**What it is**
A self-driving cart with open shelves and a touchscreen. It carries wrapped instrument packs from a hospital's sterile store to its operating rooms.

**Who needs it and why**
Porters push packs along the same corridors all day. Our hospital automation team builds and maintains the carts for its client sites, 40 a year.

**Load**
- 50 kg in three packs: two of 340 × 470 × 168 mm stacked low (34 kg together), and one of 415 × 470 × 160 mm on top (16 kg)
- Top level no higher than 950 mm

**Size and mass**
- At most 900 mm long, 600 mm wide and 1,350 mm high
- Turns on the spot within a 1.0 m circle
- At most 95 kg empty

**Duty**
- 1.35 m/s, 13 hours between charges, 130 W mean draw
- Loaded, climbs 1:12 ramps and crosses 15 mm lift sills
- Loaded, stops from full speed within 600 mm on a dry floor

**Safety**
- ISO 3691-4; a single fault must not defeat the emergency stop
- Staff can push it when it is off
- Parked and empty, it stays upright under a 100 N pull at 1.1 m height

**Must fit**
- Existing docks: 29 V, 18 A. The tongue is up to 180 mm wide and reaches 90 mm under the vehicle. Its two sprung contacts stand 64 mm apart and work at 30 to 42 mm above the floor

**Environment**
- Smooth indoor floors; shelves are wiped daily with disinfectant
- Static charge must drain to the floor

**Upkeep**
- Battery changed without tools

**Cost**
- At most US$15,000 for parts and labour, with little money for tooling

---

Loaded, the cart weighs up to 145 kg by the brief. I aim for 83 kg empty, so 133 kg rolling. A 1:12 ramp then asks 133 × 9.81 / 12 = 109 N, and 2% rolling drag adds 26 N. Sills, stops and the turning circle will shape the running gear more than the ramp does.

**Layout**

A tug with a trailer would leave the packs on a plain cart, but the packs take 470 of the 900 mm and leave little for a tug and its hitch. A steered front wheel doesn't turn the cart about its middle. I take two driven wheels on one axis at the base's mid-length, with a castor near each corner.

The screen needs a column. At the nose, its user would stand in the cart's path, and over the rack it would hinder loading. It goes at the tail. From bumper to stop button the cart is 780 mm long, and the tower's corners sweep a circle of about 885 mm.

**Sharing out the width**

Thirteen hours at 130 W is 1,690 Wh. A 25.6 V, 72 Ah lithium iron phosphate battery holds 1,843 Wh and weighs 19 kg. Under the load it would raise the packs, so it lies low in a tunnel between the wheels. It is 202 mm wide, and the 10 mm tunnel walls stand 204 mm apart.

From a wall's outer face at x = 112 to the tyre's inner face at 175, 63 mm remain. A motor with an in-line gearbox is too long for that. I fold the drive instead: the motor stands ahead of the tyre, and two spur stages lie in a flat case 56 mm thick with its cover. Stages of 18:135 and 17:68 give 30:1. At 1.35 m/s the wheel turns at 129 rpm and the motor at 3,870.

The frameless motor gives 0.5 N m, or 14 N m at the wheel with 93% efficiency, and 39 N m at its peak. The ramp needs 135 N × 0.1 m / 2 = 6.8 N m per wheel. Lifting a tyre that bears 400 N onto a 15 mm sill needs 400 × 0.053 = 21 N m.

At peak torque the second stage's teeth carry 39 / 0.051 = 765 N, so the gears are hobbed from case-hardening steel. The wheel hangs 11 mm outside the outer of two 6004 bearings, which takes 400 × 31 / 20 = 620 N from the tyre and about 800 N from the gear at peak torque. The inner one takes 220 N and about 1,600 N. Each has a static rating near 5 kN.

**Keeping the drive tyres loaded**

With six wheels on a stiff frame, a sill or the foot of a ramp can lift the driven pair. The gear case therefore becomes a swing arm, which saves a separate one. A trailing arm would lose tyre load in braking. Mine leads: its pivot lies 155 mm behind the axle and 59 mm above the floor, so each newton of braking adds 59 / 155 = 0.38 N of tyre load. Accelerating takes the same away, which I accept.

The spring stands 74 mm from the pivot. Its 400 N gives 192 N at the tyre, and with the drive's own weight about 270 N. The wheel rises 18 mm and drops 10.

Payload on rigid castors would add nothing to the tyres, so the castors are sprung too, with 8 mm of travel. Their springs start at 43 N in front and 105 N behind, 296 N in all. The empty cart puts 814 − 540 = 274 N on them, and they should stay out. With 50 kg aboard they sink home or nearly so, and each tyre gains 8 × 17 N/mm, to about 400 N. The castors have conductive treads, and their plungers run in conductive bushes, which gives static a way to the floor.

**Chassis and rack**

A welded steel frame would need a fixture and machining afterwards. At 40 a year I prefer laser-cut aluminium plate: a 6 mm floor, two 10 mm walls, a bulkhead and a 6 mm deck, screwed into a box. The walls run forward as low toes beside the front castors, so that the floor plate doesn't take sill shocks alone. Two 20 × 40 mm bars on the deck carry the adapter plate, and leave a 40 mm bay for cables and the sonar board.

The rack is TIG-welded 304 tube, polished for wiping. Painted steel would be cheaper until its first chip. The upper rails end at 863 mm. The tower has two 5 mm aluminium posts, and its head leans 10.5° so that the screen faces a standing user.

**Stopping for people**

The safety scanner hangs upside down at the nose. Its plane is 194 mm above the floor and looks out through a slot that runs back along both sides. Two relay channels each pass through the stop button, the scanner and a bumper switch, and either one cuts drive power and drops the brakes. A 1 N m brake on each motor shaft holds about 30 N m at the wheel.

The bumper slides 15 mm on two rods in four ball bushes; plain bushes could jam at a corner knock. It moves at 14 N and switches after 2 mm, at 14 + 2 × 2 × 0.6 = 16 N. That stops a crawl only; at speed the scanner must do it.

**Covers without moulds**

Injection moulds for covers this large would swallow the cost target. Most large covers are vacuum-formed ABS, 3 mm thick, which asks for draft and rounded edges; the fascia is 2 mm. The flat deck cover is routed from 5 mm sheet. Small blocks and brackets are printed in PA12 or bent from sheet. The fixed base skins hang on magnets and pegs and are bonded to their blocks on the chassis itself, which evens out the seams. One design of drive unit serves both sides, so each gear and housing is ordered in 80s.

**Assembly, leads and service**

The floor plate takes the charging block and bumper first. The tunnel follows with the open controller, then the drives and castors. The leads to the controller's boards are plugged in before its lid and the deck go on. Adapter plate, tower, rack, battery and skins come last. Motor, encoder and brake leads rise in a loop, so the arm can swing.

To change the battery, the rear door pulls off its magnets and two thumb screws free the gate. The battery slides out of a floating blind-mate socket.

**Against the brief**

The model below still lacks the two pressure-sensitive edges that its tail needs. Its release waits for them, for the scanner's field and the balance, and for the charging block's height, the rack's seams and the costing.

- Load: the three packs fit, though at 470 mm they overhang the 434 mm rack by up to 60 mm at the tail. A stop at 3 m/s² needs a friction of 0.31, which cloth on polished steel may not give, so a 10 mm steel bar stands across the nose end in front of each pack. A lower pack that lies against its bar then pushes with 17 × 3 = 51 N, which bends the bar to 55 MPa. One that slides up to it first strikes harder, so each pack is drawn up to its bar before the trip. The upper bar is welded on. The lower two lift out of their sockets by hand, since the lower packs go in there. They can be left out, so the screen asks for them before each trip. The rack is to be tested with 50 kg. Top level met, 863 mm, and 914 mm over the bar.
- Size: met, at 780 × 512 × 1,196 mm over the stop button and light discs.
- Turning circle: met, about 885 mm; the edge that the tower still needs must stay within 1.0 m.
- Mass: 83 kg by estimate; to be weighed.
- Speed and ramp: the torque suffices; top speed is to be tested.
- Running time and draw: to be tested. Electronics and released brakes take about 95 W. Rolling loaded at full speed takes 26 × 1.35 = 35 W at the wheels before losses, and the cart also stands still at times.
- Sills: to be tested. Two rear castors at 150 N or more each need at least 400 N of push. Driving lightens the tyres, so I count on only 400 / (1 + 0.5 × 0.38) = 336 N of grip. The cart must arrive rolling, and I'd hold it to 0.6 m/s to spare the chassis. Full speed over a sill is not allowed. Loaded, the wheels have only 10 mm of upward travel left, so a 15 mm sill also lifts the body.
- Stopping: to be tested. Grip of 0.5 × 800 = 400 N gives 3 m/s² and 0.30 m, plus 0.20 m for a 0.15 s response. A wet floor or a ramp downhill takes longer, so I set the scanner's field by loaded stops measured down a wet 1:12 ramp, before any cart runs among people.
- Emergency stop: two channels; single faults are to be tested.
- ISO 3691-4: missed at the tail; the rest is to be assessed. The weak spot is reversing, where only sonars look back, so the controller holds it to 0.1 m/s. The tail also needs two pressure-sensitive edges in both stop channels: one low on the base, clear of the dock and removable by hand with the battery door, and one across the tower, which overhangs it. A stop in reverse takes 0.1 × 0.15 + 0.1² / (2 × 2.5) = 0.017 m, and each edge must yield that far after it switches. Their profile, the lower one's plug and the room that the docks leave behind the tail have to be worked out.
- Pushing when off: the force is to be measured, since on top of 26 N of rolling drag it must turn both motors through 30:1. A button releases the brakes for as long as it is held. With a flat battery they would stay on, so a reserve battery of 0.6 Ah in the tower feeds that button too. The brakes take 2 × 0.38 = 0.76 A, which it gives for 0.6 / 0.76 = 0.79 h. The main battery keeps it charged.
- Tipping: to be tested. The tower overhangs the rear castors' swivels by 166 mm. With those castors turned forward, 110 N m is held only if the centre of mass lies less than about 80 mm behind the axle. The springs let it lean (8 + 10) / 215 = 0.08 first, which takes off 8 mm per 100 mm of the centre's height. If that fails, the nose needs ballast.
- Dock: to be tested, empty and loaded. The contacts lie 64 mm apart and 39 mm above the floor, but the dock's spring up to 42 mm and could catch on square edges. Under load the cart's contacts sink to 31 mm, only 1 mm within reach, and all round them sinks by the same 8 mm. Whatever the dock's contacts meet first must thus lie above 42 + 8 = 50 mm. The edge of the door's notch lies at 54 mm, and behind the cart's contacts the charging block has a slope that starts at 53 mm and presses the dock's down. Worn castor treads would use up that last 1 mm, so before release the block must become shorter by what wear and tolerances ask, at most 42 − 39 = 3 mm. The 180 mm tongue has 5 mm a side in the 190 mm notch, and the cart's contacts lie about 30 to 80 mm in from the tail, within its 90 mm. Leads of 4 mm² and a 25 A fuse carry the 18 A.
- Static: to be measured.
- Wiping: the rack is stainless; the disinfectant is to be tried on the printed feet. The seam between the rack's two lower frames can hold dirt, and so can the sockets of the lower bars, though they drain. The shelves' edges are only stitched to the rails; they and the seam must be welded or sealed all along before release.
- Battery change without tools: met.
- Cost: not costed; parts and labour have to be priced against the US$15,000 before release, and the forming tools beside them. Formed skins, laser-cut plate and the shared drive unit serve it.

design.py (build123d, millimetres) builds the pieces and their assembly, and ends with product, the parts list, where each made piece names the folder of its shop programs. Its other words: bodies: what moves as one, the first standing still; joins: how the copies of a body hold; joints: a tree, each at 0 in the pose drawn; stops: copies that meet at the end of a range; couples: gears, screws, belts and cables; rolls: how it runs on the floor; springs: their two ends; cables: drawn only; order: each copy with the way it comes from, and how far; show: about six seconds of the product at work; along: threaded on before the wire is fixed; carries: the load of its use; yearly: how many are made in a year; spec: the ratings, loads, sizes and flows of such a product; drives: what moves each axis; tools: tool points with their payload; tolerances: datums, sizes and fits that matter, by piece. Part 1 of 4:

FILE: design.py
import math
from functools import cache

from build123d import *


# ---- Base, outside. The robot drives toward +y; the tower stands at its tail.
BASE_W = 500
SIDE_RUN = 200  # the sides are straight this far ahead of and behind the axle
SHOULDER_R, FACET_ANGLE, FACET_L = 60, 22, 76
NOSE_FACET = 56  # the fixed nose has shorter facets than tail and bumper, which thus stands 18 proud of it
CORNER_R, CORNER_ANGLE = 75, 78
CROWN_R, CROWN_Z = 2400, 213  # the walls bulge; widest at CROWN_Z
SKIN = 3  # wall of the formed covers
SEAM = 1.5
SKIRT_Z, BAND_Z, PLATE_TOP = 34, 321, 371
SKIN_TOP = PLATE_TOP - 0.2
ARCH_Y, ARCH_Z, ARCH_R = 231, 170, 450  # the arched ends of the side skins
DOOR_W, DOCK_W, DOCK_Z = 270, 190, 54
SLOT_Z0, SLOT_Z1, SLOT_END = 173, 215, 118  # the scanner's slot
FLAP_Y, FLAP_BLOCK_Y = -82, (-110, -166)
RING_D, COVER_D, RING_Z = 212, 184, 183
WELL_X, WELL_R, WELL_ANGLE = 240, 106.5, 25  # floor of the light disc's well
SONAR_W, SONAR_PITCH, SONAR_Z = 24, 65, 348
SONAR_D = 20
BUMPER_SONAR_Z = 72
BUMPER_TRAVEL = 15
RIM_T, RIM_W = 5, 15

# ---- Tower, outside. Sizes above KINK_Z hold before the head is leaned.
TOWER_W, TOWER_TOP, TOWER_R = 368, 1177, 46
FACE_Y, JOINT_Y, EDGE_Y = -409, -380, -359
BACK_Y = -322
KINK_Z, KINK_R, LEAN = 906, 150, 10.5
BEVEL_W, BEVEL_ANGLE, BEVEL_R = 16, 37, 8
BACK_ANGLE = 45
APRON_Z = 570  # below this the shell sweeps in to the base
KNEE_Z, JOINT_FOOT_Y = 520, -287  # below the knee the joint slants forward
FOOT = [(-243, 420), (-272, 441), (-338, 488), (-364, 535)]  # the back cover's foot, y and z
EDGE_DRAFT, FOOT_DRAFT = 1.5, 3
GRIP_Z0, GRIP_Z1, GRIP_DEEP = 580, 692, 7
FASCIA_W, FASCIA_Z0, FASCIA_Z1, FASCIA_T = 324, 618, 1139, 2
FASCIA_R0, FASCIA_R1 = 46, 22
BOND = 0.2  # glue line
SCREEN_W, SCREEN_H, SCREEN_Z = 244, 140, 995
MONITOR_W, MONITOR_H, MONITOR_Z = 138, 76, 690
RECESS_W, RECESS_Z0, RECESS_Z1, RECESS_TILT, RECESS_DRAFT = 198, 774, 903, 10, 20

HALF_W, TOWER_X = BASE_W / 2, TOWER_W / 2
KINK = Axis((0, FACE_Y + KINK_R, KINK_Z), (-1, 0, 0))
LEANED = Pos(KINK.position) * Rot(-LEAN, 0, 0) * Pos(-KINK.position)
FASCIA_Y = FACE_Y - BOND - FASCIA_T
PANEL = Pos(0, FASCIA_Y + 5, RECESS_Z0) * Rot(90 - RECESS_TILT, 0, 0)  # floor of the recess: x across, y up the slope
MIN_Z, MAX_Z = (Align.CENTER, Align.CENTER, Align.MIN), (Align.CENTER, Align.CENTER, Align.MAX)
SIDES = (1, -1)  # right, left
DOWN, FRONT, BACK = Rot(180, 0, 0), Rot(-90, 0, 0), Rot(90, 0, 0)  # the way that a screw's head faces
OUT = {1: Rot(0, 90, 0), -1: Rot(0, -90, 0)}
PITCH = {3: 0.5, 4: 0.7, 5: 0.8, 6: 1, 8: 1.25, 12: 1.75}
CLEAR = {3: 3.4, 4: 4.5, 5: 5.5, 6: 6.6}


def sin(degrees):
    return math.sin(math.radians(degrees))


def cos(degrees):
    return math.cos(math.radians(degrees))


def tan(degrees):
    return math.tan(math.radians(degrees))


def polar(r, degrees):
    return Vector(r * cos(degrees), r * sin(degrees))


def zone(x0, x1, y0, y1, z0, z1):
    return Solid.make_box(x1 - x0, y1 - y0, z1 - z0, Plane((x0, y0, z0)))


def lifted(places, height):
    return [place * Pos(0, 0, height) for place in places]


def within(frames, places):
    return [frame * place for frame in frames for place in places]


def four(x, y, z=0):
    return [Pos(i * x, j * y, z) for j in SIDES for i in SIDES]


def around(r, angles, z=0, x=0):
    return [Pos(x, 0, z) * Pos(polar(r, a)) for a in angles]


def drill(d, places, depth=12):
    """Holes that go in at `places`, along their -z."""
    with Locations(*lifted(places, 1)):
        Cylinder(d / 2, depth + 1, align=MAX_Z, mode=Mode.SUBTRACT)


def tap(m, places, depth):
    """Blind tapped holes; the core hole goes three pitches deeper."""
    drill(m, places, depth)
    drill(m - PITCH[m], places, depth + 3 * PITCH[m])


def turned(*steps, mode=Mode.ADD):
    """Revolves a run of (diameter, z) corners about z; a third number chamfers the corner."""
    corners = [Vector(0, steps[0][1]), *[Vector(d / 2, z) for d, z, *_ in steps], Vector(0, steps[-1][1])]
    points = [corners[0]]
    for before, corner, after, step in zip(corners, corners[1:], corners[2:], steps):
        points += [corner + (end - corner).normalized() * step[2] for end in (before, after)] if step[2:] else [corner]
    section = Face(Wire.make_polygon([(p.X, 0, p.Y) for p in [*points, corners[-1]]]))
    revolve(section, Axis.Z, mode=mode)


def folded(points, t, radius):
    """The section of a sheet whose middle follows `points`, bent to an inside `radius`."""
    with BuildSketch() as section:
        with BuildLine():
            FilletPolyline(*points, radius=radius + t / 2)
        trace(line_width=t)
    return section.sketch


SHOULDER = Vector(HALF_W - SHOULDER_R, SIDE_RUN)  # centre of the first arc in the front right quarter of the base's plan


def end_arcs(facet):
    """The centres of the corner's arc and of the end's, and the end's radius, behind a facet of that length."""
    corner = SHOULDER + polar(SHOULDER_R - CORNER_R, FACET_ANGLE) + polar(facet, FACET_ANGLE + 90)
    r = CORNER_R + corner.X / cos(CORNER_ANGLE)
    return corner, corner - polar(r - CORNER_R, CORNER_ANGLE), r


_, TAIL, TAIL_R = end_arcs(FACET_L)


def crown(z):
    """How far the base's wall lies in from its widest line."""
    return (z - CROWN_Z) ** 2 / (2 * CROWN_R)


def plan(inset, front=FACET_L):
    """The base's outline from above; `front` is the length of its front facets."""
    with BuildSketch() as outline:
        for facet, turn in ((front, 0), (FACET_L, 180)):
            corner_at, end_at, end_r = end_arcs(facet)
            with BuildSketch(mode=Mode.PRIVATE) as half:
                with BuildLine():
                    shoulder = CenterArc(SHOULDER, SHOULDER_R - inset, 0, FACET_ANGLE)
                    corner = CenterArc(corner_at, CORNER_R - inset, FACET_ANGLE, CORNER_ANGLE - FACET_ANGLE)
                    Line(shoulder @ 1, corner @ 0)
                    Polyline(shoulder @ 0, (HALF_W - inset, 0), (0, 0))
                    mirror(about=Plane.YZ)
                    CenterArc(end_at, end_r - inset, CORNER_ANGLE, 180 - 2 * CORNER_ANGLE)
                make_face()
            add(half.sketch, rotation=turn)
    return outline.sketch


@cache
def base_body(inset, front=FACET_L):
    """The crowned body of the base, a little taller than its skins."""
    heights = (CROWN_Z - 210, CROWN_Z, CROWN_Z + 210)
    with BuildPart() as body:
        loft([Pos(0, 0, z) * plan(inset + crown(z), front) for z in heights])
    return body.part


@cache
def base_wall(front=FACET_L):
    with BuildPart() as wall:
        add(base_body(0, front))
        add(base_body(SKIN, front), mode=Mode.SUBTRACT)
    return wall.part


def arches(grow=0.0, shift=0.0):
    """The side skins' outline, carried right across the base."""
    with BuildPart() as prism:
        with BuildSketch(Plane.YZ):
            with Locations((ARCH_Y - ARCH_R + shift, ARCH_Z)):
                Circle(ARCH_R + grow)
            with Locations((ARCH_R - ARCH_Y, ARCH_Z)):
                Circle(ARCH_R + grow, mode=Mode.INTERSECT)
        extrude(amount=BASE_W, both=True)
    return prism.part


def flap_outline(grow):
    """The service flap in the left skin's upper rear corner, in y and z."""
    with BuildSketch() as outline:
        Polygon((FLAP_Y, 400), (-300, 400), (-300, BAND_Z), (FLAP_Y - 48, BAND_Z), (FLAP_Y, BAND_Z + 18), align=None)
        fillet([v for v in outline.vertices() if v.X > -200 and v.Y < 390], 20)
        if grow:
            offset(amount=grow)
    return outline.sketch


def light_well(wall):
    """The round well that is formed into a side skin for the light disc."""
    r = WELL_R + wall * tan(45 - WELL_ANGLE / 2)
    with BuildPart() as well:
        with Locations(Location((WELL_X - wall, 0, RING_Z), (0, 90, 0))):
            Cone(r, r + 20 * tan(WELL_ANGLE), 20, align=MIN_Z)
        fillet(well.edges().filter_by(GeomType.CIRCLE).sort_by(Axis.X)[0], 4 + wall)
    return well.part


@cache
def side_body(wall):
    with BuildPart() as body:
        add(base_body(wall))
        add(light_well(wall), mode=Mode.SUBTRACT)
        fillet([e for e in body.edges(Select.NEW) if e.center().X > WELL_X], 4 - wall)
    return body.part


BOARD_SCREWS = [polar(70, a) for a in (45, 135, 225, 315)]
LEAD_HOLE = (0, 50)  # the light disc's plug


def side_skin():
    with BuildPart() as skin:
        add(side_body(0))
        add(side_body(SKIN), mode=Mode.SUBTRACT)
        add(zone(200, 300, -300, 300, SKIRT_Z, SKIN_TOP), mode=Mode.INTERSECT)
        add(arches(), mode=Mode.INTERSECT)
        with BuildSketch(Plane.YZ.offset(200)):
            with Locations((SLOT_END + 100, (SLOT_Z0 + SLOT_Z1) / 2)):
                RectangleRounded(200, SLOT_Z1 - SLOT_Z0, 4)
            with Locations((0, RING_Z)):
                with Locations(*BOARD_SCREWS):
                    Circle(2.25)
                with Locations(LEAD_HOLE):
                    Circle(12)
        extrude(amount=100, mode=Mode.SUBTRACT)
    return skin.part


def make_right_skin():
    return side_skin()


def make_left_skin():
    with BuildPart() as skin:
        add(mirror(side_skin(), Plane.YZ, mode=Mode.PRIVATE))
        extrude(Plane.YZ * flap_outline(SEAM / 2), amount=-BASE_W, mode=Mode.SUBTRACT)
    return skin.part


SILL_Z, SILL_EDGE = SLOT_Z0 - SKIN, [(238, SLOT_END + 2), (235, 160), (214, ARCH_Y)]  # its inner edge leaves room for the motor's rise


def make_slot_sill():
    """The ledge inside a side skin, under the scanner's slot. Turned over, it serves the other side."""
    with BuildPart() as sill:
        with BuildSketch():
            Polygon((HALF_W, SILL_EDGE[0][1]), (HALF_W, ARCH_Y), *reversed(SILL_EDGE), align=None)
            add(plan(SKIN + crown(SILL_Z) + BLOCK_BOND), mode=Mode.INTERSECT)
        extrude(amount=SKIN)
    return sill.part


def make_right_corner_skin():
    with BuildPart() as skin:
        add(base_wall())
        add(zone(DOOR_W / 2 + SEAM / 2, 300, -400, -100, SKIRT_Z, BAND_Z - SEAM / 2), mode=Mode.INTERSECT)
        add(arches(SEAM), mode=Mode.SUBTRACT)
    return skin.part


def make_left_corner_skin():
    with BuildPart() as skin:
        add(mirror(make_right_corner_skin(), Plane.YZ, mode=Mode.PRIVATE))
    return skin.part


def make_battery_door():
    with BuildPart() as door:
        add(base_wall())
        add(zone(SEAM / 2 - DOOR_W / 2, DOOR_W / 2 - SEAM / 2, -400, -100, SKIRT_Z, BAND_Z - SEAM / 2), mode=Mode.INTERSECT)
        with BuildSketch(Plane.XZ):  # the dock's tongue runs in under this notch
            RectangleRounded(DOCK_W, 2 * DOCK_Z, 5)
        extrude(amount=400, mode=Mode.SUBTRACT)
    return door.part


def on_wall(point, bearing, z):
    """A place on the base's wall: z points out of it, y up it. `point` lies on the widest outline, which faces `bearing` there."""
    return Pos(point - polar(crown(z), bearing)) * Pos(0, 0, z) * Rot(0, 0, bearing + 90) * Rot(90 - math.degrees((z - CROWN_Z) / CROWN_R), 0, 0)


def on_end(x, end, z, facet=FACET_L):
    """At the front (end 1) or on the tail (end -1)."""
    _, centre, r = end_arcs(facet)
    bearing = end * math.degrees(math.acos(x / r))
    return on_wall(centre * end + polar(r, bearing), bearing, z)


def on_side(side, y, z):
    return on_wall(Vector(side * HALF_W, y), 90 - 90 * side, z)


def on_rear_facet(side, z):
    middle = SHOULDER + polar(SHOULDER_R, FACET_ANGLE) + polar(FACET_L / 2, FACET_ANGLE + 90)
    return on_wall(Vector(side * middle.X, -middle.Y), side * (90 - FACET_ANGLE) - 90, z)


SONAR_X = [(k - 1.5) * SONAR_PITCH for k in range(4)]
REAR_SONARS = [on_end(x, -1, SONAR_Z) for x in SONAR_X]
FRONT_SONARS = [on_end(x, 1, BUMPER_SONAR_Z) for x in SONAR_X]


def make_rear_band():
    with BuildPart() as band:
        add(base_wall())
        add(zone(-300, 300, -400, -100, BAND_Z + SEAM / 2, SKIN_TOP), mode=Mode.INTERSECT)
        add(arches(SEAM), mode=Mode.SUBTRACT)
        drill(SONAR_D, REAR_SONARS)
    return band.part


def make_nose_skin():
    with BuildPart() as skin:
        add(base_wall(NOSE_FACET))
        add(zone(-300, 300, 100, 400, SLOT_Z1, SKIN_TOP), mode=Mode.INTERSECT)
        add(arches(SEAM), mode=Mode.SUBTRACT)
    return skin.part


def make_bumper_skin():
    with BuildPart() as skin:
        add(base_wall())
        add(zone(-300, 300, 100, 400, SKIRT_Z, SLOT_Z0), mode=Mode.INTERSECT)
        add(arches(SEAM, BUMPER_TRAVEL), mode=Mode.SUBTRACT)
        drill(SONAR_D, FRONT_SONARS)
    return skin.part


def tower_section(face_y, rim_y, wall, slant, flat, r_face, bulge=0.0):
    """The tower in plan: the face, a radius, a bevel `flat` long at `slant` to the side, a radius, and the side, which is widest at rim_y and runs on."""
    depth = abs(rim_y - face_y)
    step = polar(BEVEL_R - r_face, slant) + polar(flat, slant + 90)
    corner = step + polar(r_face, 90 - bulge)
    top = corner.Y + (TOWER_X - BEVEL_R + corner.X) * tan(bulge) / 2
    side = Vector(TOWER_X - BEVEL_R - max(depth - top, 0) * tan(EDGE_DRAFT), 0)
    with BuildSketch() as section:
        with BuildLine():
            first = CenterArc(side, BEVEL_R - wall, EDGE_DRAFT, slant - EDGE_DRAFT)
            second = CenterArc(side + step, r_face - wall, slant, 90 - bulge - slant)
            Line(first @ 1, second @ 0)
            edge = Line(first @ 0, first @ 0 + polar(max(depth - top, 0) + 30, EDGE_DRAFT - 90))
            mirror(about=Plane.YZ)
            Line(edge @ 1, (-(edge @ 1).X, (edge @ 1).Y))
            end = second @ 1
            if bulge:
                Bezier(end, (0, end.Y + end.X * tan(bulge)), (-end.X, end.Y))
            else:
                Line(end, (-end.X, end.Y))
        make_face()
    return Pos(0, face_y, 0) * Rot(0, 0, 180 * (rim_y > face_y)) * Pos(0, -top, 0) * section.sketch


def joint_y(z):
    return JOINT_Y + (JOINT_FOOT_Y - JOINT_Y) * max(KNEE_Z - z, 0) / (KNEE_Z - PLATE_TOP)


def tower_column(section, z0):
    """Carries a section up from z0, round the kink and over the head's rounded corners."""
    x, z = TOWER_X - TOWER_R, TOWER_TOP - TOWER_R
    with BuildPart() as head:
        extrude(Pos(0, 0, KINK_Z) * section, amount=z - KINK_Z, dir=(0, 0, 1))
        edge = split(Pos(0, 0, z) * section, Plane.YZ.offset(x), mode=Mode.PRIVATE)
        corner = Axis((x, 0, z), (0, -1, 0))
        revolve(edge, corner, 90)
        extrude(edge.rotate(corner, 90), amount=x, dir=(-1, 0, 0))
        mirror(about=Plane.YZ)
    with BuildPart() as column:
        extrude(Pos(0, 0, z0) * section, amount=KINK_Z - z0, dir=(0, 0, 1))
        revolve(Pos(0, 0, KINK_Z) * section, KINK, LEAN)
        add(LEANED * head.part)
    return column.part


BEVEL_FLAT = BEVEL_W / sin(BEVEL_ANGLE) - BEVEL_R * (tan(BEVEL_ANGLE / 2) + tan(45 - BEVEL_ANGLE / 2))
APRON = [(APRON_Z, 0), (545, 0.005), (520, 0.03), (495, 0.1), (470, 0.24), (445, 0.45), (420, 0.7), (395, 0.9), (PLATE_TOP, 1), (345, 1.03)]  # height, share of the way to the base


@cache
def shell_body(wall):
    tail_y = -(TAIL.Y + TAIL_R - crown(PLATE_TOP))
    upper = (FACE_Y, BEVEL_ANGLE, BEVEL_FLAT, BEVEL_R, 0)
    lower = (tail_y, 48, 0.5, CORNER_R - crown(PLATE_TOP), 90 - CORNER_ANGLE)
    sections = []
    for k, (z, share) in enumerate(APRON):
        y, slant, flat, r_face, bulge = (a + (b - a) * min(share, 1) for a, b in zip(upper, lower))
        (z0, s0), (z1, s1) = APRON[max(k - 1, 0)], APRON[min(k + 1, len(APRON) - 1)]
        slope = (tail_y - FACE_Y) * (s1 - s0) / (z0 - z1) * bool(k)
        sections.append(Pos(0, wall * (math.hypot(1, slope) - 1), z) * tower_section(y, joint_y(z), wall, slant, flat, r_face, bulge))
    with BuildPart() as body:
        loft(sections)
        add(tower_column(tower_section(FACE_Y, JOINT_Y, wall, *upper[1:]), APRON_Z))
    return body.part


def layer(y0, y1, z0=300):
    """All that lies between two depths of the tower, round the kink."""
    with BuildPart() as slab:
        across = Pos(0, (y0 + y1) / 2, KINK_Z) * Face.make_rect(BASE_W, y1 - y0)
        extrude(across, amount=z0 - KINK_Z, dir=(0, 0, 1))
        revolve(across, KINK, LEAN)
        extrude(LEANED * across, amount=TOWER_TOP + 60 - KINK_Z, dir=(0, sin(LEAN), cos(LEAN)))
    return slab.part


def shell_side(gap):
    """All that lies on the shell's side of the joint with the back cover."""
    with BuildPart() as side:
        add(layer(FACE_Y - 60, JOINT_Y + gap))
        with BuildSketch(Plane.YZ):
            Polygon((JOINT_Y + gap, KNEE_Z), (JOINT_Y + gap, 300), (joint_y(300) + gap, 300), align=None)
        extrude(amount=HALF_W, both=True)
    return side.part


def shell_opening():
    """One opening behind the fascia, for all three displays."""
    half = [(110, 632), (110, 926), (145, 926), (145, 1130)]
    with BuildSketch() as opening:
        Polygon(*half, *[(-x, z) for x, z in reversed(half)], align=None)
        fillet(opening.vertices(), 8)
    return Plane.XZ * opening.sketch


def make_tower_shell():
    with BuildPart() as shell:
        add(shell_body(0))
        add(shell_body(SKIN), mode=Mode.SUBTRACT)
        add(shell_side(0), mode=Mode.INTERSECT)
        split(bisect_by=Plane.XY.offset(PLATE_TOP + 0.2))
        extrude(shell_opening(), amount=BASE_W, both=True, mode=Mode.SUBTRACT)
    return shell.part


@cache
def back_body(wall):
    flat = (BACK_Y - EDGE_Y) / cos(BACK_ANGLE) - 2 * BEVEL_R * tan(BACK_ANGLE / 2)
    with BuildPart() as foot:
        with BuildSketch(Plane.YZ) as profile:
            Polygon((FOOT[0][0], 300), *FOOT, (-420, FOOT[-1][1]), (-420, 300), align=None)
            fillet([v for v in profile.vertices() if v.X > FOOT[-1][0] + 1 and v.Y > 310], 20)
            if wall:
                offset(amount=-wall)
        extrude(amount=HALF_W, both=True)
        for s in SIDES:  # the sides draw in from the joint
            along = Vector(0, JOINT_FOOT_Y - JOINT_Y, PLATE_TOP - KNEE_Z).normalized()
            split(bisect_by=Plane((s * (TOWER_X - wall), JOINT_Y, KNEE_Z), z_dir=Vector(-s, 0, 0).rotate(Axis((0, 0, 0), along), -s * FOOT_DRAFT)))
        fillet([e for e in foot.edges() if abs(e.center().X) > 100 and e.center().Y > FOOT[-1][0] and e.center().Z > 310], BEVEL_R - 2 - wall)
    with BuildPart() as grip:  # a hand hold in each edge
        with BuildSketch(Plane((TOWER_X, EDGE_Y, 0), polar(1, BACK_ANGLE), polar(1, BACK_ANGLE - 90))):
            Polygon((-GRIP_DEEP, GRIP_Z1 - 4), (-GRIP_DEEP, GRIP_Z0 + 4), (10, GRIP_Z0 - 13), (10, GRIP_Z1 + 13), align=None)
            fillet(vertices().group_by(Axis.X)[0], 6)
            if wall:
                offset(amount=wall)
        extrude(amount=90, both=True)
        mirror(about=Plane.YZ)
    with BuildPart() as body:
        add(tower_column(tower_section(BACK_Y, JOINT_Y, wall, BACK_ANGLE, flat, BEVEL_R), 320))
        add(grip.part, mode=Mode.SUBTRACT)
        add(foot.part)
    return body.part


CROSSBAR_Y, CROSSBAR, STANDOFF_L = -355, 20, 20
CROSSBARS = [Pos(0, CROSSBAR_Y, 530), Pos(0, CROSSBAR_Y, 893), LEANED * Pos(0, CROSSBAR_Y, 1112)]
CROSSBAR_HOLES = [Pos(x, CROSSBAR / 2, 0) * FRONT for x in (-120, 0, 120)]
COVER_STANDOFFS = [bar * hole for k, bar in enumerate(CROSSBARS) for j, hole in enumerate(CROSSBAR_HOLES) if (k, j) != (1, 1)]
COVER_SCREWS = lifted(COVER_STANDOFFS, STANDOFF_L + SKIN + 0.1)
CAMERAS = [LEANED * Pos(x, BACK_Y, 1080) * FRONT for x in (-60, 60)]


def make_tower_back():
    with BuildPart() as cover:
        add(back_body(0))
        add(back_body(SKIN), mode=Mode.SUBTRACT)
        add(shell_side(0.6), mode=Mode.SUBTRACT)
        split(bisect_by=Plane.XY.offset(PLATE_TOP + 0.5))
        drill(4.5, COVER_SCREWS)
        drill(14.5, CAMERAS)
    return cover.part


PANEL_W, PANEL_H, PANEL_V = 186, 88, 46.5


def recess(wall):
    """The scoop for the operator panel: its floor tilts up toward the user."""
    floor = [(PANEL * Pos(0, v, 0)).position for v in (0, PANEL_H + 6)]
    with BuildPart() as scoop:
        with BuildSketch(Plane.YZ):
            Polygon((FASCIA_Y - 10, RECESS_Z0 - 12), *[(p.Y, p.Z) for p in floor], (FASCIA_Y - 10, RECESS_Z1 + 14), align=None)
            if wall:
                offset(amount=wall, kind=Kind.INTERSECTION)
        extrude(amount=HALF_W, both=True)
        for s in SIDES:
            split(bisect_by=Plane((s * (RECESS_W / 2 + 3 + wall / cos(RECESS_DRAFT)), FASCIA_Y, 0), z_dir=(-s * cos(RECESS_DRAFT), -sin(RECESS_DRAFT), 0)))
        fillet([e for e in scoop.edges() if e.center().Y > FASCIA_Y - 9], 3 + wall)
    return scoop.part


@cache
def fascia_body(wall):
    with BuildPart() as body:
        add(layer(FASCIA_Y + wall, FASCIA_Y + 60, 560))
        add(recess(wall), mode=Mode.SUBTRACT)
        fillet([e for e in body.edges(Select.NEW) if e.center().Y < FASCIA_Y + wall + 0.1], 3.5 - wall)
    return body.part


def fascia_outline():
    top = (LEANED * Pos(0, FASCIA_Y, FASCIA_Z1)).position.Z
    with BuildSketch() as outline:
        with Locations((0, (FASCIA_Z0 + top) / 2)):
            Rectangle(FASCIA_W, top - FASCIA_Z0)
        fillet(outline.vertices().group_by(Axis.Y)[0], FASCIA_R0)
        fillet(outline.vertices().group_by(Axis.Y)[-1], FASCIA_R1)
    return Plane.XZ * outline.sketch


def fascia_windows():
    """For the touchscreen, the operator panel and the camera monitor, seen along y."""
    screen = (LEANED * Pos(0, FASCIA_Y, SCREEN_Z)).position.Z
    panel = (PANEL * Pos(0, PANEL_V)).position.Z
    with BuildSketch() as windows:
        for z, w, h in ((screen, SCREEN_W, SCREEN_H * cos(LEAN)), (panel, PANEL_W - 18, PANEL_H - 11), (MONITOR_Z, MONITOR_W, MONITOR_H)):
            with Locations((0, z)):
                RectangleRounded(w, h, 3.5)
    return Plane.XZ * windows.sketch


def make_fascia():
    with BuildPart() as fascia:
        add(fascia_body(0))
        add(fascia_body(FASCIA_T), mode=Mode.SUBTRACT)
        extrude(fascia_outline(), amount=BASE_W, both=True, mode=Mode.INTERSECT)
        extrude(fascia_windows(), amount=BASE_W, both=True, mode=Mode.SUBTRACT)
    return fascia.part


def make_service_flap():
    with BuildPart() as flap:
        add(base_wall())
        add(zone(-300, -200, -300, 0, BAND_Z - SEAM, SKIN_TOP), mode=Mode.INTERSECT)
        add(arches(), mode=Mode.INTERSECT)
        extrude(Plane.YZ * flap_outline(-SEAM / 2), amount=-BASE_W, mode=Mode.INTERSECT)
        with BuildSketch(Plane.YZ):  # a notch for a fingernail, under the deck cover's edge
            with Locations((sum(FLAP_BLOCK_Y) / 2, SKIN_TOP)):
                SlotOverall(24, 6)
        extrude(amount=-BASE_W, mode=Mode.SUBTRACT)
    return flap.part


def make_sonar_window():
    with BuildPart() as insert:
        with BuildSketch():
            RectangleRounded(SONAR_W, SONAR_W, 4)
        extrude(amount=1.2)
        Cylinder(SONAR_D / 2 - 0.1, 16, align=MAX_Z)
        drill(16.2, [Pos(0, 0, 1.2)], 12.2)
        drill(10, [Pos()], 16)
    return insert.part


# ---- Light discs; z points out of the well's floor
BOARD_T, RING_T, RING_BORE = 1.6, 8, 176
DISC_Z = BOARD_T + RING_T + 0.1
DISCS = [Location(Plane((s * WELL_X, 0, RING_Z), (0, s, 0), (s, 0, 0))) for s in SIDES]
DISC_HOLES = [Pos(p) for p in BOARD_SCREWS]
LIGHT_BOARD_D = 200


def make_light_board():
    with BuildPart() as board:
        Cylinder(LIGHT_BOARD_D / 2, BOARD_T, align=MIN_Z)
        drill(4.3, lifted(DISC_HOLES, BOARD_T))
    return board.part


def make_light_ring():
    return make_ring(RING_BORE, RING_D, RING_T)


def make_disc_cover():
    r, lip, rise, wall = COVER_D / 2, RING_BORE / 2 - 0.4, 4.5, 2
    with BuildPart() as cover:
        with BuildSketch(Plane.XZ):
            with BuildLine():
                Polyline((r, DISC_Z + wall), (r, DISC_Z), (lip, DISC_Z), (lip, DISC_Z - 2.5), (lip - wall, DISC_Z - 2.5), (lip - wall, DISC_Z + 0.5))
                TangentArc((0, DISC_Z + rise), (lip - wall, DISC_Z + 0.5), tangent=(1, 0))
                TangentArc((0, DISC_Z + rise + wall), (r, DISC_Z + wall), tangent=(1, 0))
                Line((0, DISC_Z + rise), (0, DISC_Z + rise + wall))
            make_face()
            fillet(vertices().group_by(Axis.X)[-1].sort_by(Axis.Y)[-1], 1.5)
        revolve(axis=Axis.Z)
        with Locations(*lifted(DISC_HOLES, BOARD_T)):
            Cylinder(4.5, DISC_Z + 1, align=MIN_Z)
        drill(2.7, [p * DOWN for p in lifted(DISC_HOLES, BOARD_T)], 9.5)
    return cover.part


# ---- The skins hang on magnets and pegs
# The chassis is the gluing jig: each block first sits on its bracket, and the skin is bonded to its blocks there, with shims in its seams.
BLOCK_W, BLOCK_H, BLOCK_T, BLOCK_BOND = 24, 30, 7, 0.15
MAGNET_D, MAGNET_T, MAGNET_Y, PEG_Y = 15, 4, -5, 9
BRACKET_T, BRACKET_RISE = 2, 22
PLATE_T, FLOOR_Z, DECK_Z = 6, 100, 320
FLOOR_TOP, DECK_TOP = FLOOR_Z + PLATE_T, DECK_Z + PLATE_T
LOW_Z, HIGH_Z, BAY_Z = FLOOR_TOP + BRACKET_RISE, DECK_Z - BRACKET_RISE, DECK_TOP + BRACKET_RISE
SKIN_LEAN, BAND_LEAN = (math.degrees((z - CROWN_Z) / CROWN_R) for z in (LOW_Z, BAY_Z))
BRACKET_HOLES = [Pos(x, 27, BRACKET_T) for x in (-6, 6)]


def hangers(z):
    """Where each skin's blocks lie in the row at z."""
    return {
        "Right skin": [on_side(1, s * 188, z) for s in SIDES],
        "Left skin": [on_side(-1, s * 188, z) for s in SIDES],
        "Right corner skin": [on_rear_facet(1, z)],
        "Left corner skin": [on_rear_facet(-1, z)],
        "Battery door": [on_end(s * 121, -1, z) for s in SIDES],
        "Nose skin": [on_end(x, 1, z, NOSE_FACET) for x in (-135, -72, 72, 135) if z == HIGH_Z],
    }


LOW_HANGERS = [(skin, p) for skin, row in hangers(LOW_Z).items() for p in row]
HIGH_HANGERS = [(skin, p * Rot(0, 0, 180)) for skin, row in hangers(HIGH_Z).items() for p in row]
BAY_HANGERS = [*[("Rear band", on_end(s * SONAR_PITCH, -1, BAY_Z)) for s in SIDES], *[("Service flap", on_side(-1, y, BAY_Z)) for y in FLAP_BLOCK_Y]]
HANGERS = LOW_HANGERS + HIGH_HANGERS + BAY_HANGERS
BLOCKS = lifted([p for _, p in HANGERS], -SKIN - BLOCK_BOND)
LOW_BRACKETS, HIGH_BRACKETS, BAY_BRACKETS = ([p * Rot(lean - 90, 0, 0) * Pos(0, 0, -BRACKET_RISE) for _, p in row] for row, lean in ((LOW_HANGERS, SKIN_LEAN), (HIGH_HANGERS, SKIN_LEAN), (BAY_HANGERS, BAND_LEAN)))


def make_skin_block():
    with BuildPart() as block:
        with BuildSketch():
            RectangleRounded(BLOCK_W, BLOCK_H, 3)
        extrude(amount=-BLOCK_T)
        drill(MAGNET_D + 0.1, [Pos(0, MAGNET_Y, -BLOCK_T) * DOWN], MAGNET_T)
        with Locations((0, PEG_Y, -BLOCK_T)):
            Cone(1.9, 2.6, 4, align=MAX_Z)
    return block.part


def skin_bracket(lean):
    face = Pos(0, 0, BRACKET_RISE) * Rot(90 - lean, 0, 0) * Pos(0, 0, -SKIN - BLOCK_BOND - BLOCK_T)
    top = (face * Pos(0, 17, -BRACKET_T / 2)).position
    with BuildPart() as bracket:
        section = folded([(top.Y, top.Z), (top.Y - (top.Z - BRACKET_T / 2) * tan(lean), BRACKET_T / 2), (36, BRACKET_T / 2)], BRACKET_T, BRACKET_T)
        extrude(Plane.YZ * section, amount=BLOCK_W / 2, both=True)
        drill(CLEAR[4], BRACKET_HOLES)
        drill(6, [face * Pos(0, PEG_Y, 0)], BRACKET_T + 1)
    return bracket.part


def make_skin_bracket():
    return skin_bracket(SKIN_LEAN)


def make_band_bracket():
    return skin_bracket(BAND_LEAN)


# ---- Drive unit. Its x runs from the axle to the motor, its z out along the axle. One set of pieces serves both sides.
# The case is a leading arm. Its pivot lies low and behind the axle, so that braking and backing press the tyre down.
WHEEL_D, WHEEL_W, RIM_D, TRACK = 200, 50, 150, 400
DRIVE_X, ARM_ANGLE = 116, 15
FIRST_MODULE, PINION_TEETH, FIRST_TEETH = 1, 18, 135
SECOND_MODULE, LAYSHAFT_TEETH, OUTPUT_TEETH = 1.5, 17, 68
BACKLASH = 0.08  # on each gear
LAY_X = SECOND_MODULE * (LAYSHAFT_TEETH + OUTPUT_TEETH) / 2
MOTOR_X = LAY_X + FIRST_MODULE * (PINION_TEETH + FIRST_TEETH) / 2
PIVOT_X, LUG_X, LUG_T = -160, -86, 26  # the spring stands on the lug, between pivot and axle
CASE_H, CASE_FLOOR, COVER_TOP = 44, 5, 56
AXLE_R, LAY_R, MOTOR_R, CASE_WALL = 64, 80, 47, 10
BEARINGS = {6900: (10, 13.8, 22, 6), 6000: (10, 15.1, 26, 8), 6001: (12, 17.1, 28, 8), 6004: (20, 27, 42, 12)}  # bore, inner ring, outside, width
KEYS = {8: (2, 8, 1.2, 1), 12: (4, 10, 2.5, 1.8), 16: (5, 16, 3, 2.3), 20: (6, 14, 3.5, 2.8)}  # DIN 6885 by shaft: width, length, depth in shaft and hub
CIRCLIPS = {8: (7.6, 0.8, 0.9), 10: (9.6, 1, 1.1), 12: (11.5, 1, 1.1), 20: (19, 1.2, 1.3)}  # DIN 471 by shaft: groove, ring, groove's width
SEAT = 0.01  # k5 under the bearings and the pressed gears
BORE_CLIP = (44.5, 1.75, 1.85)  # DIN 472 for 42
LAY_BEARING_Z, AXLE_BEARING_Z, MOTOR_BEARING_Z = (4, CASE_H), (47, 67), (26, 64)
LAY_BEARINGS = (6001, 6900)  # the outer one is small enough for the output gear to pass it, so both are pressed on before the case is shut
WAVE_D, WAVE_BORE, WAVE_T, WAVE_H = 21.6, 17.8, 0.3, 1.2  # the wave washer that takes up the layshaft's end play
COVER_SEAT, LEAD_IN = BEARINGS[6900][3] + WAVE_H, 0.5
PINION_Z, FIRST_Z, LAY_PINION_Z, OUTPUT_Z = (12, 22), (13, 21), (25, 41), (26, 40)
STATOR_Z, SHIELD_Z, BRAKE_Z, ENCODER_Z = 40.5, 70, 76, 105
MOTOR_D, MOTOR_FLANGE_D, STATOR_D, CARTRIDGE_D = 68, 88, 60, 52
SEAL_Z, HUB_Z = 88, 91
WHEEL_Z = TRACK / 2 - WHEEL_W / 2 - DRIVE_X
WHEEL_FACE = WHEEL_Z + WHEEL_W
MOTOR_KEYS, LAY_KEYS, AXLE_KEYS = [(8, 17), (8, BRAKE_Z + 5)], [(12, 18.5)], [(20, 36), (16, 99.5)]  # shaft, middle
BUMP, DROOP = 6.7, 3.7  # degrees: 18 mm up and 10 down at the wheel
SPRING_L, SHIM_T, ROD_D = 55, 1, 10  # shims are added or left out until each tyre of the empty robot bears 270 N
ROD_TOP, ROD_END, DROOP_PAD = LUG_T / 2 + SPRING_L + SHIM_T, -23.5, 5
SLEEVE_L = 45

DRIVES = [Location(Plane((s * DRIVE_X, 0, WHEEL_D / 2), (0, cos(ARM_ANGLE), sin(ARM_ANGLE)), (s, 0, 0))) for s in SIDES]
LAYSHAFTS = within(DRIVES, [Pos(LAY_X, 0, 0)])
MOTORS = [drive * Pos(MOTOR_X, 0, 0) * Rot(0, 0, 90 - 90 * s) for drive, s in zip(DRIVES, SIDES)]  # the leads leave upward
ROTORS = within(MOTORS, [Rot(0, 0, 180 / PINION_TEETH)])
PIVOTS = within(DRIVES, [Pos(PIVOT_X, 0, CASE_H / 2)])
LUGS = [Pos((drive * Pos(LUG_X, 0, CASE_H / 2)).position) * Rot(ARM_ANGLE, 0, 0) * Rot(0, 0, 90 - 90 * s) for drive, s in zip(DRIVES, SIDES)]
CLEVISES = [Pos(p.position.X, p.position.Y, FLOOR_Z) * DOWN for p in PIVOTS]  # they hang under the floor plate
CASE_SCREWS = around(AXLE_R - 5, (125, 180, 235)) + around(LAY_R - 5, (68, 100, 260, 292), x=LAY_X) + around(MOTOR_R - 6, (25, 335), x=MOTOR_X)
DOWELS = around(AXLE_R - 5, [152]) + around(MOTOR_R - 6, [0], x=MOTOR_X)
COUNTERBORE, DOWEL_PRESS, DOWEL_SLIP = 4.5, 3.98, 4.03
CARTRIDGE_SCREWS = around(32, (45, 135, 225, 315))
MOTOR_SCREWS = around(39.5, (60, 120, 240, 300))
BRAKE_SCREWS = around(24, (30, 150, 270))
SIX = range(30, 360, 60)
FIRST_HOLES, OUTPUT_HOLES, WHEEL_HOLES = around(42, SIX, FIRST_Z[1]), around(32, SIX, OUTPUT_Z[1]), around(46, SIX, WHEEL_FACE)
FIRST_HOLE_D, OUTPUT_HOLE_D, WHEEL_HOLE_D = 25, 18, 36
LUG_HOLE, LUG_HOLE_D = Pos(LUG_X, LUG_T / 2, CASE_H / 2) * FRONT, 16
LEAD_Z, LEAD_NOTCH = 60.75, 6.5  # the motor's lead is laid in a notch, which the end shield shuts


def hull(*circles):
    """The outline round circles (x, radius) that follow each other along x."""
    bearings = [180, *[math.degrees(math.acos((r0 - r1) / (x1 - x0))) for (x0, r0), (x1, r1) in zip(circles, circles[1:])], 0]
    with BuildSketch() as outline:
        with BuildLine():
            arcs = [CenterArc((x, 0), r, a, b - a) for (x, r), a, b in zip(circles, bearings, bearings[1:])]
            for first, second in zip(arcs, arcs[1:]):
                Line(first @ 1, second @ 0)
            mirror(about=Plane.XZ)
        make_face()
    return outline.sketch


def gear_outline(module, teeth):
    """Involute teeth of 20 degrees, one of them on +x."""
    pitch = module * teeth / 2
    base, root, tip = pitch * cos(20), pitch - 1.25 * module, pitch + module

    def half(r):
        roll = math.acos(base / max(r, base))
        return math.degrees((math.pi * module / 2 - BACKLASH) / (2 * pitch) + tan(20) - math.radians(20) - math.tan(roll) + roll)

    start = max(base, root + 0.35 * module)
    foot = min(half(start) + math.degrees(0.35 * module / root), 175 / teeth)
    flank = [(r, half(r)) for r in (start, (start + pitch) / 2, pitch, (pitch + tip) / 2, tip)]
    with BuildLine() as tooth:
        points = [polar(r, off) for r, off in flank]
        curve = Spline(*points)
        TangentArc(points[0], polar(root, foot), tangent=-(curve % 0))
        mirror(about=Plane.XZ)
        Line(polar(tip, -half(tip)), polar(tip, half(tip)))
        Line(polar(root, foot), polar(root, 360 / teeth - foot))
    return Face(Wire([edge.rotate(Axis.Z, 360 * k / teeth) for k in range(teeth) for edge in tooth.edges()]))


def cut_teeth(module, teeth, z):
    """Takes the gaps out of a blank that is turned to the tips' diameter."""
    gaps = Face.make_rect(300, 300) - gear_outline(module, teeth)
    extrude(Pos(0, 0, z[0]) * gaps, amount=z[1] - z[0], dir=(0, 0, 1), mode=Mode.SUBTRACT)


def tip_d(module, teeth):
    return module * (teeth + 2)


def key_place(shaft, z):
    return Pos(shaft / 2 - KEYS[shaft][2], 0, z) * OUT[1]


@cache
def make_key(shaft):
    width, length, *_ = KEYS[shaft]
    with BuildPart() as key:
        with BuildSketch():
            SlotOverall(length, width)
        extrude(amount=width)
    return key.part


def keyseats(keys):
    for shaft, z in keys:
        add(key_place(shaft, z) * make_key(shaft), mode=Mode.SUBTRACT)


def keyed_bore(shaft, z0, z1):
    width, _, _, depth = KEYS[shaft]
    turned((shaft + 1, z0), (shaft, z0 + 0.5), (shaft, z1 - 0.5), (shaft + 1, z1), mode=Mode.SUBTRACT)
    add(zone(0, shaft / 2 + depth, -width / 2, width / 2, z0, z1), mode=Mode.SUBTRACT)


def groove(shaft, z, way=-1, play=0.0):
    """The corners of a circlip's groove, which runs from z toward `way`."""
    d, _, width = CIRCLIPS[shaft]
    z0, z1 = sorted((z, z + way * width))
    return (shaft - play, z0), (d, z0), (d, z1), (shaft - play, z1)


def bearing_seat(place, d, depth, relief):
    """A blind seat with a lead-in; its floor is relieved under the inner ring."""
    drill(d, [place], depth)
    drill(relief, [place], depth + 1)
    with Locations(place):
        Cone(d / 2, d / 2 + LEAD_IN, LEAD_IN, align=MAX_Z, mode=Mode.SUBTRACT)


CASE_SEAT = (Pos(LAY_X, 0, PINION_Z[0]), *BEARINGS[6001][2:], 22)
COVER_BEARING_SEAT = (Pos(LAY_X, 0, CASE_H) * DOWN, BEARINGS[6900][2], COVER_SEAT, 17)


def make_gear_case():
    with BuildPart() as case:
        with BuildSketch() as outline:
            add(hull((0, AXLE_R), (LAY_X, LAY_R), (MOTOR_X, MOTOR_R)))
            with Locations((PIVOT_X / 2, 0)):
                SlotCenterToCenter(-PIVOT_X, LUG_T)
            fillet([v for v in outline.vertices() if abs(abs(v.Y) - LUG_T / 2) < 0.01 and LUG_X < v.X < 0], 4.5)
        extrude(amount=CASE_H)
        extrude(Pos(0, 0, CASE_H) * hull((0, AXLE_R - CASE_WALL), (LAY_X, LAY_R - CASE_WALL), (MOTOR_X, MOTOR_D / 2 + 1)), amount=CASE_H - CASE_FLOOR, dir=(0, 0, -1), mode=Mode.SUBTRACT)
        with Locations((LAY_X, 0, 0)):
            Cylinder(19, PINION_Z[0], align=MIN_Z)
        bearing_seat(*CASE_SEAT)
        drill(14, [Pos(PIVOT_X, 0, CASE_H)], CASE_H)
        drill(LUG_HOLE_D, [LUG_HOLE], LUG_T + 1)
        drill(DOWEL_PRESS, lifted(DOWELS, CASE_H), 9)
        tap(4, lifted(CASE_SCREWS, CASE_H), 11)
    return case.part


COVER_TAPS = CARTRIDGE_SCREWS + within([Pos(MOTOR_X, 0, 0)], MOTOR_SCREWS)


def make_gear_cover():
    t = COVER_TOP - CASE_H
    with BuildPart() as cover:
        extrude(Pos(0, 0, CASE_H) * hull((0, AXLE_R), (LAY_X, LAY_R), (MOTOR_X, MOTOR_R)), amount=t, dir=(0, 0, 1))
        drill(CARTRIDGE_D, [Pos(0, 0, COVER_TOP)], t)
        drill(MOTOR_D, [Pos(MOTOR_X, 0, COVER_TOP)], t)
        bearing_seat(*COVER_BEARING_SEAT)
        drill(CLEAR[4], lifted(CASE_SCREWS, COVER_TOP), t)
        drill(7.6, lifted(CASE_SCREWS, COVER_TOP), COUNTERBORE)
        drill(4, lifted(COVER_TAPS, COVER_TOP), t)
        drill(DOWEL_SLIP, lifted(DOWELS, COVER_TOP), t)
    return cover.part


def motor_flats():
    """The flats that let the motor's flanges pass the tyre."""
    add(zone(-MOTOR_D / 2 - 1, MOTOR_D / 2 + 1, -50, 50, 0, 100), mode=Mode.INTERSECT)


def make_motor_housing():
    seat, z0 = BEARINGS[6000][2], MOTOR_BEARING_Z[0]
    with BuildPart() as housing:
        turned((MOTOR_D - 0.03, z0 - 3, 1), (MOTOR_D - 0.03, COVER_TOP), (MOTOR_FLANGE_D, COVER_TOP, 0.5), (MOTOR_FLANGE_D, SHIELD_Z, 0.5))
        turned((21, z0 - 3), (21, z0), (seat, z0), (seat, z0 + 8, 0.5), (STATOR_D - 2, z0 + 8), (STATOR_D - 2, STATOR_Z), (STATOR_D + 0.05, STATOR_Z),
               (STATOR_D + 0.05, SHIELD_Z - 0.5), (STATOR_D + 1.05, SHIELD_Z), mode=Mode.SUBTRACT)
        motor_flats()
        drill(CLEAR[4], lifted(MOTOR_SCREWS, SHIELD_Z), SHIELD_Z - COVER_TOP)
        add(zone(-LEAD_NOTCH / 2, LEAD_NOTCH / 2, 0, MOTOR_FLANGE_D, LEAD_Z - LEAD_NOTCH / 2, SHIELD_Z), mode=Mode.SUBTRACT)
    return housing.part


def make_end_shield():
    seat, z0 = BEARINGS[6000][2], MOTOR_BEARING_Z[1]
    with BuildPart() as shield:
        turned((STATOR_D, z0, 0.5), (STATOR_D, SHIELD_Z), (MOTOR_FLANGE_D, SHIELD_Z, 0.5), (MOTOR_FLANGE_D, BRAKE_Z, 0.5))
        turned((seat + 1, z0), (seat, z0 + 0.5), (seat, z0 + 8.3), (18, z0 + 8.3), (18, BRAKE_Z), mode=Mode.SUBTRACT)
        motor_flats()
        drill(CLEAR[4], lifted(MOTOR_SCREWS, BRAKE_Z), BRAKE_Z - SHIELD_Z)
        drill(3, lifted(BRAKE_SCREWS, BRAKE_Z), BRAKE_Z - z0)
    return shield.part


def make_motor_shaft():
    low, high, seat, end = MOTOR_BEARING_Z[0] + 8, MOTOR_BEARING_Z[1], 10 + SEAT, 8 - SEAT
    with BuildPart() as shaft:
        turned((end, 9.5, 0.5), *groove(8, PINION_Z[0], play=SEAT), (end, PINION_Z[1]), (seat, PINION_Z[1], 0.3), (seat, low), (14, low), (14, STATOR_Z - 4), (36, STATOR_Z - 4, 0.5), (36, STATOR_Z - 2),
               (32.97, STATOR_Z - 2), (32.97, STATOR_Z + 12, 0.5), (14, STATOR_Z + 12), (14, high), (seat, high), (seat, high + 9, 0.3), (end, high + 9), (end, ENCODER_Z + 8, 0.5))
        keyseats(MOTOR_KEYS)
    return shaft.part


def make_motor_pinion():
    d = tip_d(FIRST_MODULE, PINION_TEETH)
    with BuildPart() as pinion:
        turned((d, PINION_Z[0]), (d, PINION_Z[1]))
        cut_teeth(FIRST_MODULE, PINION_TEETH, PINION_Z)
        keyed_bore(8, *PINION_Z)
    return pinion.part


def make_first_gear():
    d, z0, z1 = tip_d(FIRST_MODULE, FIRST_TEETH), PINION_Z[0], LAY_PINION_Z[0]
    with BuildPart() as gear:
        turned((17, z0), (17, FIRST_Z[0]), (d, FIRST_Z[0]), (d, FIRST_Z[1]), (21, FIRST_Z[1]), (21, z1, 0.5))
        cut_teeth(FIRST_MODULE, FIRST_TEETH, FIRST_Z)
        keyed_bore(12, z0, z1)
        drill(FIRST_HOLE_D, FIRST_HOLES)
    return gear.part


def make_layshaft():
    d, seat, end = tip_d(SECOND_MODULE, LAYSHAFT_TEETH), 12 + SEAT, 10 + SEAT
    with BuildPart() as shaft:
        turned((seat, LAY_BEARING_Z[0], 0.5), (seat, LAY_PINION_Z[0]), (d, LAY_PINION_Z[0]), (d, LAY_PINION_Z[1]), (13.5, LAY_PINION_Z[1]), (13.5, CASE_H), (end, CASE_H),
               (end, CASE_H + BEARINGS[6900][3], 0.5))
        cut_teeth(SECOND_MODULE, LAYSHAFT_TEETH, LAY_PINION_Z)
        keyseats(LAY_KEYS)
    return shaft.part


def make_output_gear():
    d = tip_d(SECOND_MODULE, OUTPUT_TEETH)
    with BuildPart() as gear:
        turned((d, OUTPUT_Z[0]), (d, OUTPUT_Z[1]), (30, OUTPUT_Z[1]), (30, AXLE_BEARING_Z[0] - 2), (26.8, AXLE_BEARING_Z[0] - 0.4), (26.8, AXLE_BEARING_Z[0]))
        cut_teeth(SECOND_MODULE, OUTPUT_TEETH, OUTPUT_Z)
        keyed_bore(20, OUTPUT_Z[0], AXLE_BEARING_Z[0])
        drill(OUTPUT_HOLE_D, OUTPUT_HOLES, 14)
    return gear.part


AXLE_END, AXLE_THREAD, END_PLATE_T = Pos(0, 0, WHEEL_FACE - 0.5), 15, 3


def make_axle():
    low, high, seat, end = AXLE_BEARING_Z[0] + 12, AXLE_BEARING_Z[1], 20 + SEAT, 16 - SEAT
    with BuildPart() as axle:
        turned((seat, 23, 0.5), *groove(20, OUTPUT_Z[0], play=-SEAT), (seat, low), (26, low, 0.3), (26, high, 0.3), (seat, high), (seat, HUB_Z, 0.5), (end, HUB_Z),
               (end, AXLE_END.position.Z, 0.5))
        keyseats(AXLE_KEYS)
        tap(6, [AXLE_END], AXLE_THREAD)
    return axle.part


def make_axle_housing():
    seat, z0, top = BEARINGS[6004][2], OUTPUT_Z[1] + 1, AXLE_BEARING_Z[1] + 12.2
    clip_d, _, clip_w = BORE_CLIP
    clip = AXLE_BEARING_Z[0]
    with BuildPart() as housing:
        turned((CARTRIDGE_D - 0.03, z0, 1), (CARTRIDGE_D - 0.03, COVER_TOP), (76, COVER_TOP, 0.5), (76, COVER_TOP + 6, 0.5), (CARTRIDGE_D, COVER_TOP + 6), (CARTRIDGE_D, SEAL_Z + 0.5, 1))
        turned((seat + 1, z0), (seat, z0 + 0.5), (seat, clip - clip_w), (clip_d, clip - clip_w), (clip_d, clip), (seat, clip), (seat, top), (31, top), (31, SEAL_Z - 7),
               (35, SEAL_Z - 7), (35, SEAL_Z), (36, SEAL_Z + 0.5), mode=Mode.SUBTRACT)
        drill(CLEAR[4], lifted(CARTRIDGE_SCREWS, COVER_TOP + 6), 7)
    return housing.part


def make_wheel():
    with BuildPart() as wheel:
        turned((RIM_D - 0.1, WHEEL_Z, 1), (RIM_D - 0.1, WHEEL_FACE, 1))
        turned((RIM_D - 10, WHEEL_Z), (RIM_D - 10, HUB_Z, 2), mode=Mode.SUBTRACT)
        keyed_bore(16, HUB_Z, WHEEL_FACE)
        drill(WHEEL_HOLE_D, WHEEL_HOLES, WHEEL_FACE - HUB_Z)
    return wheel.part


def make_wheel_washer():
    return make_ring(CLEAR[6], 25, END_PLATE_T)


CHEEK, CLEVIS_GAP, CLEVIS_W = 16, CASE_H + 2.4, 30
CLEVIS_X, CLEVIS_WEB, PIN_Z = CLEVIS_GAP / 2 + CHEEK, 16, FLOOR_Z - PIVOTS[0].position.Z
CLEVIS_HOLES = [p * DOWN for p in four(12, 8)]

CLEVIS_DOWELS, CLEVIS_DOWEL_IN = [Pos(s * 31, 0, 0) * DOWN for s in SIDES], 11
BLOCK_PRESS, BLOCK_DRILL, BLOCK_DRILLED = 5.98, 5.8, CLEVIS_DOWEL_IN + 1.5
PIN_HOLE, PIN_PLAY = Pos(CLEVIS_X, 0, PIN_Z) * OUT[1], 0.03


def make_pivot_block():
    with BuildPart() as block:
        with BuildSketch(Plane.XZ) as outline:
            Rectangle(2 * CLEVIS_X, PIN_Z + 15, align=(Align.CENTER, Align.MIN))
            with Locations((0, CLEVIS_WEB)):
                Rectangle(CLEVIS_GAP, 80, align=(Align.CENTER, Align.MIN), mode=Mode.SUBTRACT)
            fillet(outline.vertices().group_by(Axis.Y)[1], 6.5)
            fillet(outline.vertices().group_by(Axis.Y)[-1], 2)
        extrude(amount=CLEVIS_W / 2, both=True)
        drill(12, [PIN_HOLE], 2 * CLEVIS_X)
        drill(6, CLEVIS_HOLES, CLEVIS_WEB)
        drill(BLOCK_PRESS, CLEVIS_DOWELS, BLOCK_DRILLED - 0.5)
        drill(BLOCK_DRILL, CLEVIS_DOWELS, BLOCK_DRILLED)
        with Locations(*lifted(CLEVIS_DOWELS, -BLOCK_DRILLED)):
            Cone(0, BLOCK_DRILL / 2, 0.3 * BLOCK_DRILL, align=MAX_Z, mode=Mode.SUBTRACT)
    return block.part


def make_pivot_pin():
    d = 12 - PIN_PLAY
    with BuildPart() as pin:
        turned((d, -CLEVIS_X - 4, 0.8), *groove(12, -CLEVIS_X - 0.2, play=PIN_PLAY), (d, CLEVIS_X), (16, CLEVIS_X), (16, CLEVIS_X + 3, 0.5))
    return pin.part


ROD_THREAD = 13


def make_spring_rod():
    with BuildPart() as rod:
        turned((ROD_D, ROD_END, 0.5), (ROD_D, ROD_TOP, 0.5))
        tap(6, [Pos(0, 0, ROD_TOP), Pos(0, 0, ROD_END) * DOWN], ROD_THREAD)
    return rod.part


ANGLE, ANGLE_T, ANGLE_X = 50, 6, -CASE_H / 2 - 4
ANGLE_HOLES = [Pos(ANGLE_X + ANGLE_T, s * 14, 32) * OUT[1] for s in SIDES]


def make_spring_bracket():
    with BuildPart() as bracket:
        add(zone(ANGLE_X, ANGLE_X + ANGLE, -ANGLE / 2, ANGLE / 2, 0, ANGLE))
        add(zone(ANGLE_X + ANGLE_T, ANGLE, -ANGLE, ANGLE, ANGLE_T, ANGLE), mode=Mode.SUBTRACT)
        drill(CLEAR[6], [Pos(0, 0, ANGLE_T), *ANGLE_HOLES])
    return bracket.part


SPRING_D, SPRING_WIRE = 36, 5.5


def make_suspension_spring():
    return make_ring(SPRING_D - 2 * SPRING_WIRE, SPRING_D, SPRING_L)


# ---- Sprung castors. z = 0 is the top of a castor's head. They give way under the payload, which thus comes to bear on the drive wheels.
# Their treads and the plungers' bushes conduct, and drain the chassis' static charge to the floor.
CASTOR_TRAVEL, CASTOR_HEAD_D, CASTOR_HOLE = 8, 44, 52
PLUNGER_D, PLUNGER_PLAY, PLUNGER_THREAD, PLUNGER_BUSH = 20, 0.03, 28, (23, 15, 30, 1.5)  # the bush: outside, length, flange, flange's thickness
CASTOR_SPRING_D, CASTOR_WIRE, CASTOR_SPRING_L = 30, 2.5, 28
HOUSING_D, HOUSING_TOP, HOUSING_FLANGE_D, HOUSING_FLANGE_TOP, HOUSING_FLAT = 42, 70, 78, 14, 31
HOUSING_HOLES = four(23, 23, HOUSING_FLANGE_TOP)
PLUNGER_CLIP_Z = HOUSING_TOP + PLUNGER_BUSH[3]
TOMMY_HOLE = Pos(0, PLUNGER_D / 2, 50) * FRONT  # a bar holds the plunger here while the castor is screwed in


def make_castor_housing():
    bore, _, _, flange = PLUNGER_BUSH
    room, roof = CASTOR_SPRING_D + 3, CASTOR_SPRING_L + flange
    with BuildPart() as housing:
        turned((HOUSING_FLANGE_D, PLATE_T, 0.5), (HOUSING_FLANGE_D, HOUSING_FLANGE_TOP, 0.5), (HOUSING_D, HOUSING_FLANGE_TOP), (HOUSING_D, HOUSING_TOP, 1))
        turned((CASTOR_HEAD_D + 2, PLATE_T), (CASTOR_HEAD_D + 2, CASTOR_TRAVEL), (room, CASTOR_TRAVEL), (room, roof), (bore + 1, roof), (bore, roof + 0.5),
               (bore, HOUSING_TOP - 0.5), (bore + 1, HOUSING_TOP), mode=Mode.SUBTRACT)
        add(zone(-HOUSING_FLAT, HOUSING_FLAT, -50, 50, 0, HOUSING_TOP), mode=Mode.INTERSECT)
        drill(CLEAR[5], HOUSING_HOLES)
    return housing.part


def make_castor_plunger():
    d = PLUNGER_D - PLUNGER_PLAY
    with BuildPart() as plunger:
        turned((d, 0, 0.5), *groove(PLUNGER_D, PLUNGER_CLIP_Z + CIRCLIPS[PLUNGER_D][1], play=PLUNGER_PLAY), (d, PLUNGER_CLIP_Z + 4, 0.8))
        tap(12, [DOWN], PLUNGER_THREAD)
        drill(6, [TOMMY_HOLE], PLUNGER_D)
    return plunger.part


def make_castor_spring():
    return make_ring(CASTOR_SPRING_D - 2 * CASTOR_WIRE, CASTOR_SPRING_D, CASTOR_SPRING_L)


# ---- Chassis
PLATE_INSET, WALL_X, WALL_T, WALL_Y = 16, 107, 10, (-292, 184)
WALL_SCREW_Y = (-270, -180, -125, 10, 165)
# Each wall runs on as a toe, under the scanner's slot, and carries the floor plate beside the front castor
TOE_Y, TOE_ROOT_H, TOE_TIP_H, TOE_R, TOE_SCREW_Y = 296, 55, 26, 10, (210, 280)
EDGE_THREAD, BULKHEAD_THREAD, BAR_THREAD = 16, 13, 17
BULKHEAD_Y, BULKHEAD_X, BULKHEAD_SCREW_Z = 51, WALL_X - WALL_T / 2, (140, 286)
CASTOR_X, CASTOR_Y, CASTOR_D, CASTOR_TRAIL = 145, 245, 75, 30
NOSE_CUT = 300
BAR_X, BAR_W, BAR_H, BAR_Y = 126, 20, 40, (-315, 290)
ADAPTER_T = PLATE_TOP - DECK_TOP - BAR_H
BAR_SCREW_Y, ADAPTER_SCREW_Y, FOOT_SCREW_Y = (-230, -40, 240), (-120, 20, 160), (-303, -265)
GATE_T, GATE_Z, GATE_PAD, PAD_SQUEEZE = 3, 213, (36, 50, 6), 2
BATTERY_W, BATTERY_H = 202, 212  # walls and deck hold it within the socket's float
BATTERY_Y = (WALL_Y[0] + GATE_PAD[2] - PAD_SQUEEZE, BULKHEAD_Y - WALL_T / 2)  # the gate's pads press it against the bulkhead
SOCKET = Pos(0, BULKHEAD_Y + WALL_T / 2, 298) * FRONT
SOCKET_BODY, SOCKET_FLANGE_T, SOCKET_FLOAT = (50, 18), 4.5, 2.25  # it floats each way, on shoulder screws
SHOULDER_D, SHOULDER_L, SOCKET_HOLES = 5, 6, [Pos(s * 36, 0, 0) for s in SIDES]
SOCKET_PINS, SOCKET_PIN_D, SOCKET_PIN_L = [Pos(x, 0, 12) for x in (2, 14)], 6, 45  # minus, plus
SIGNAL_PINS, SIGNAL_PIN_D, SIGNAL_PIN_L = [Pos(-14, y, 12) for y in (-2, 2)], 2, 41  # CAN
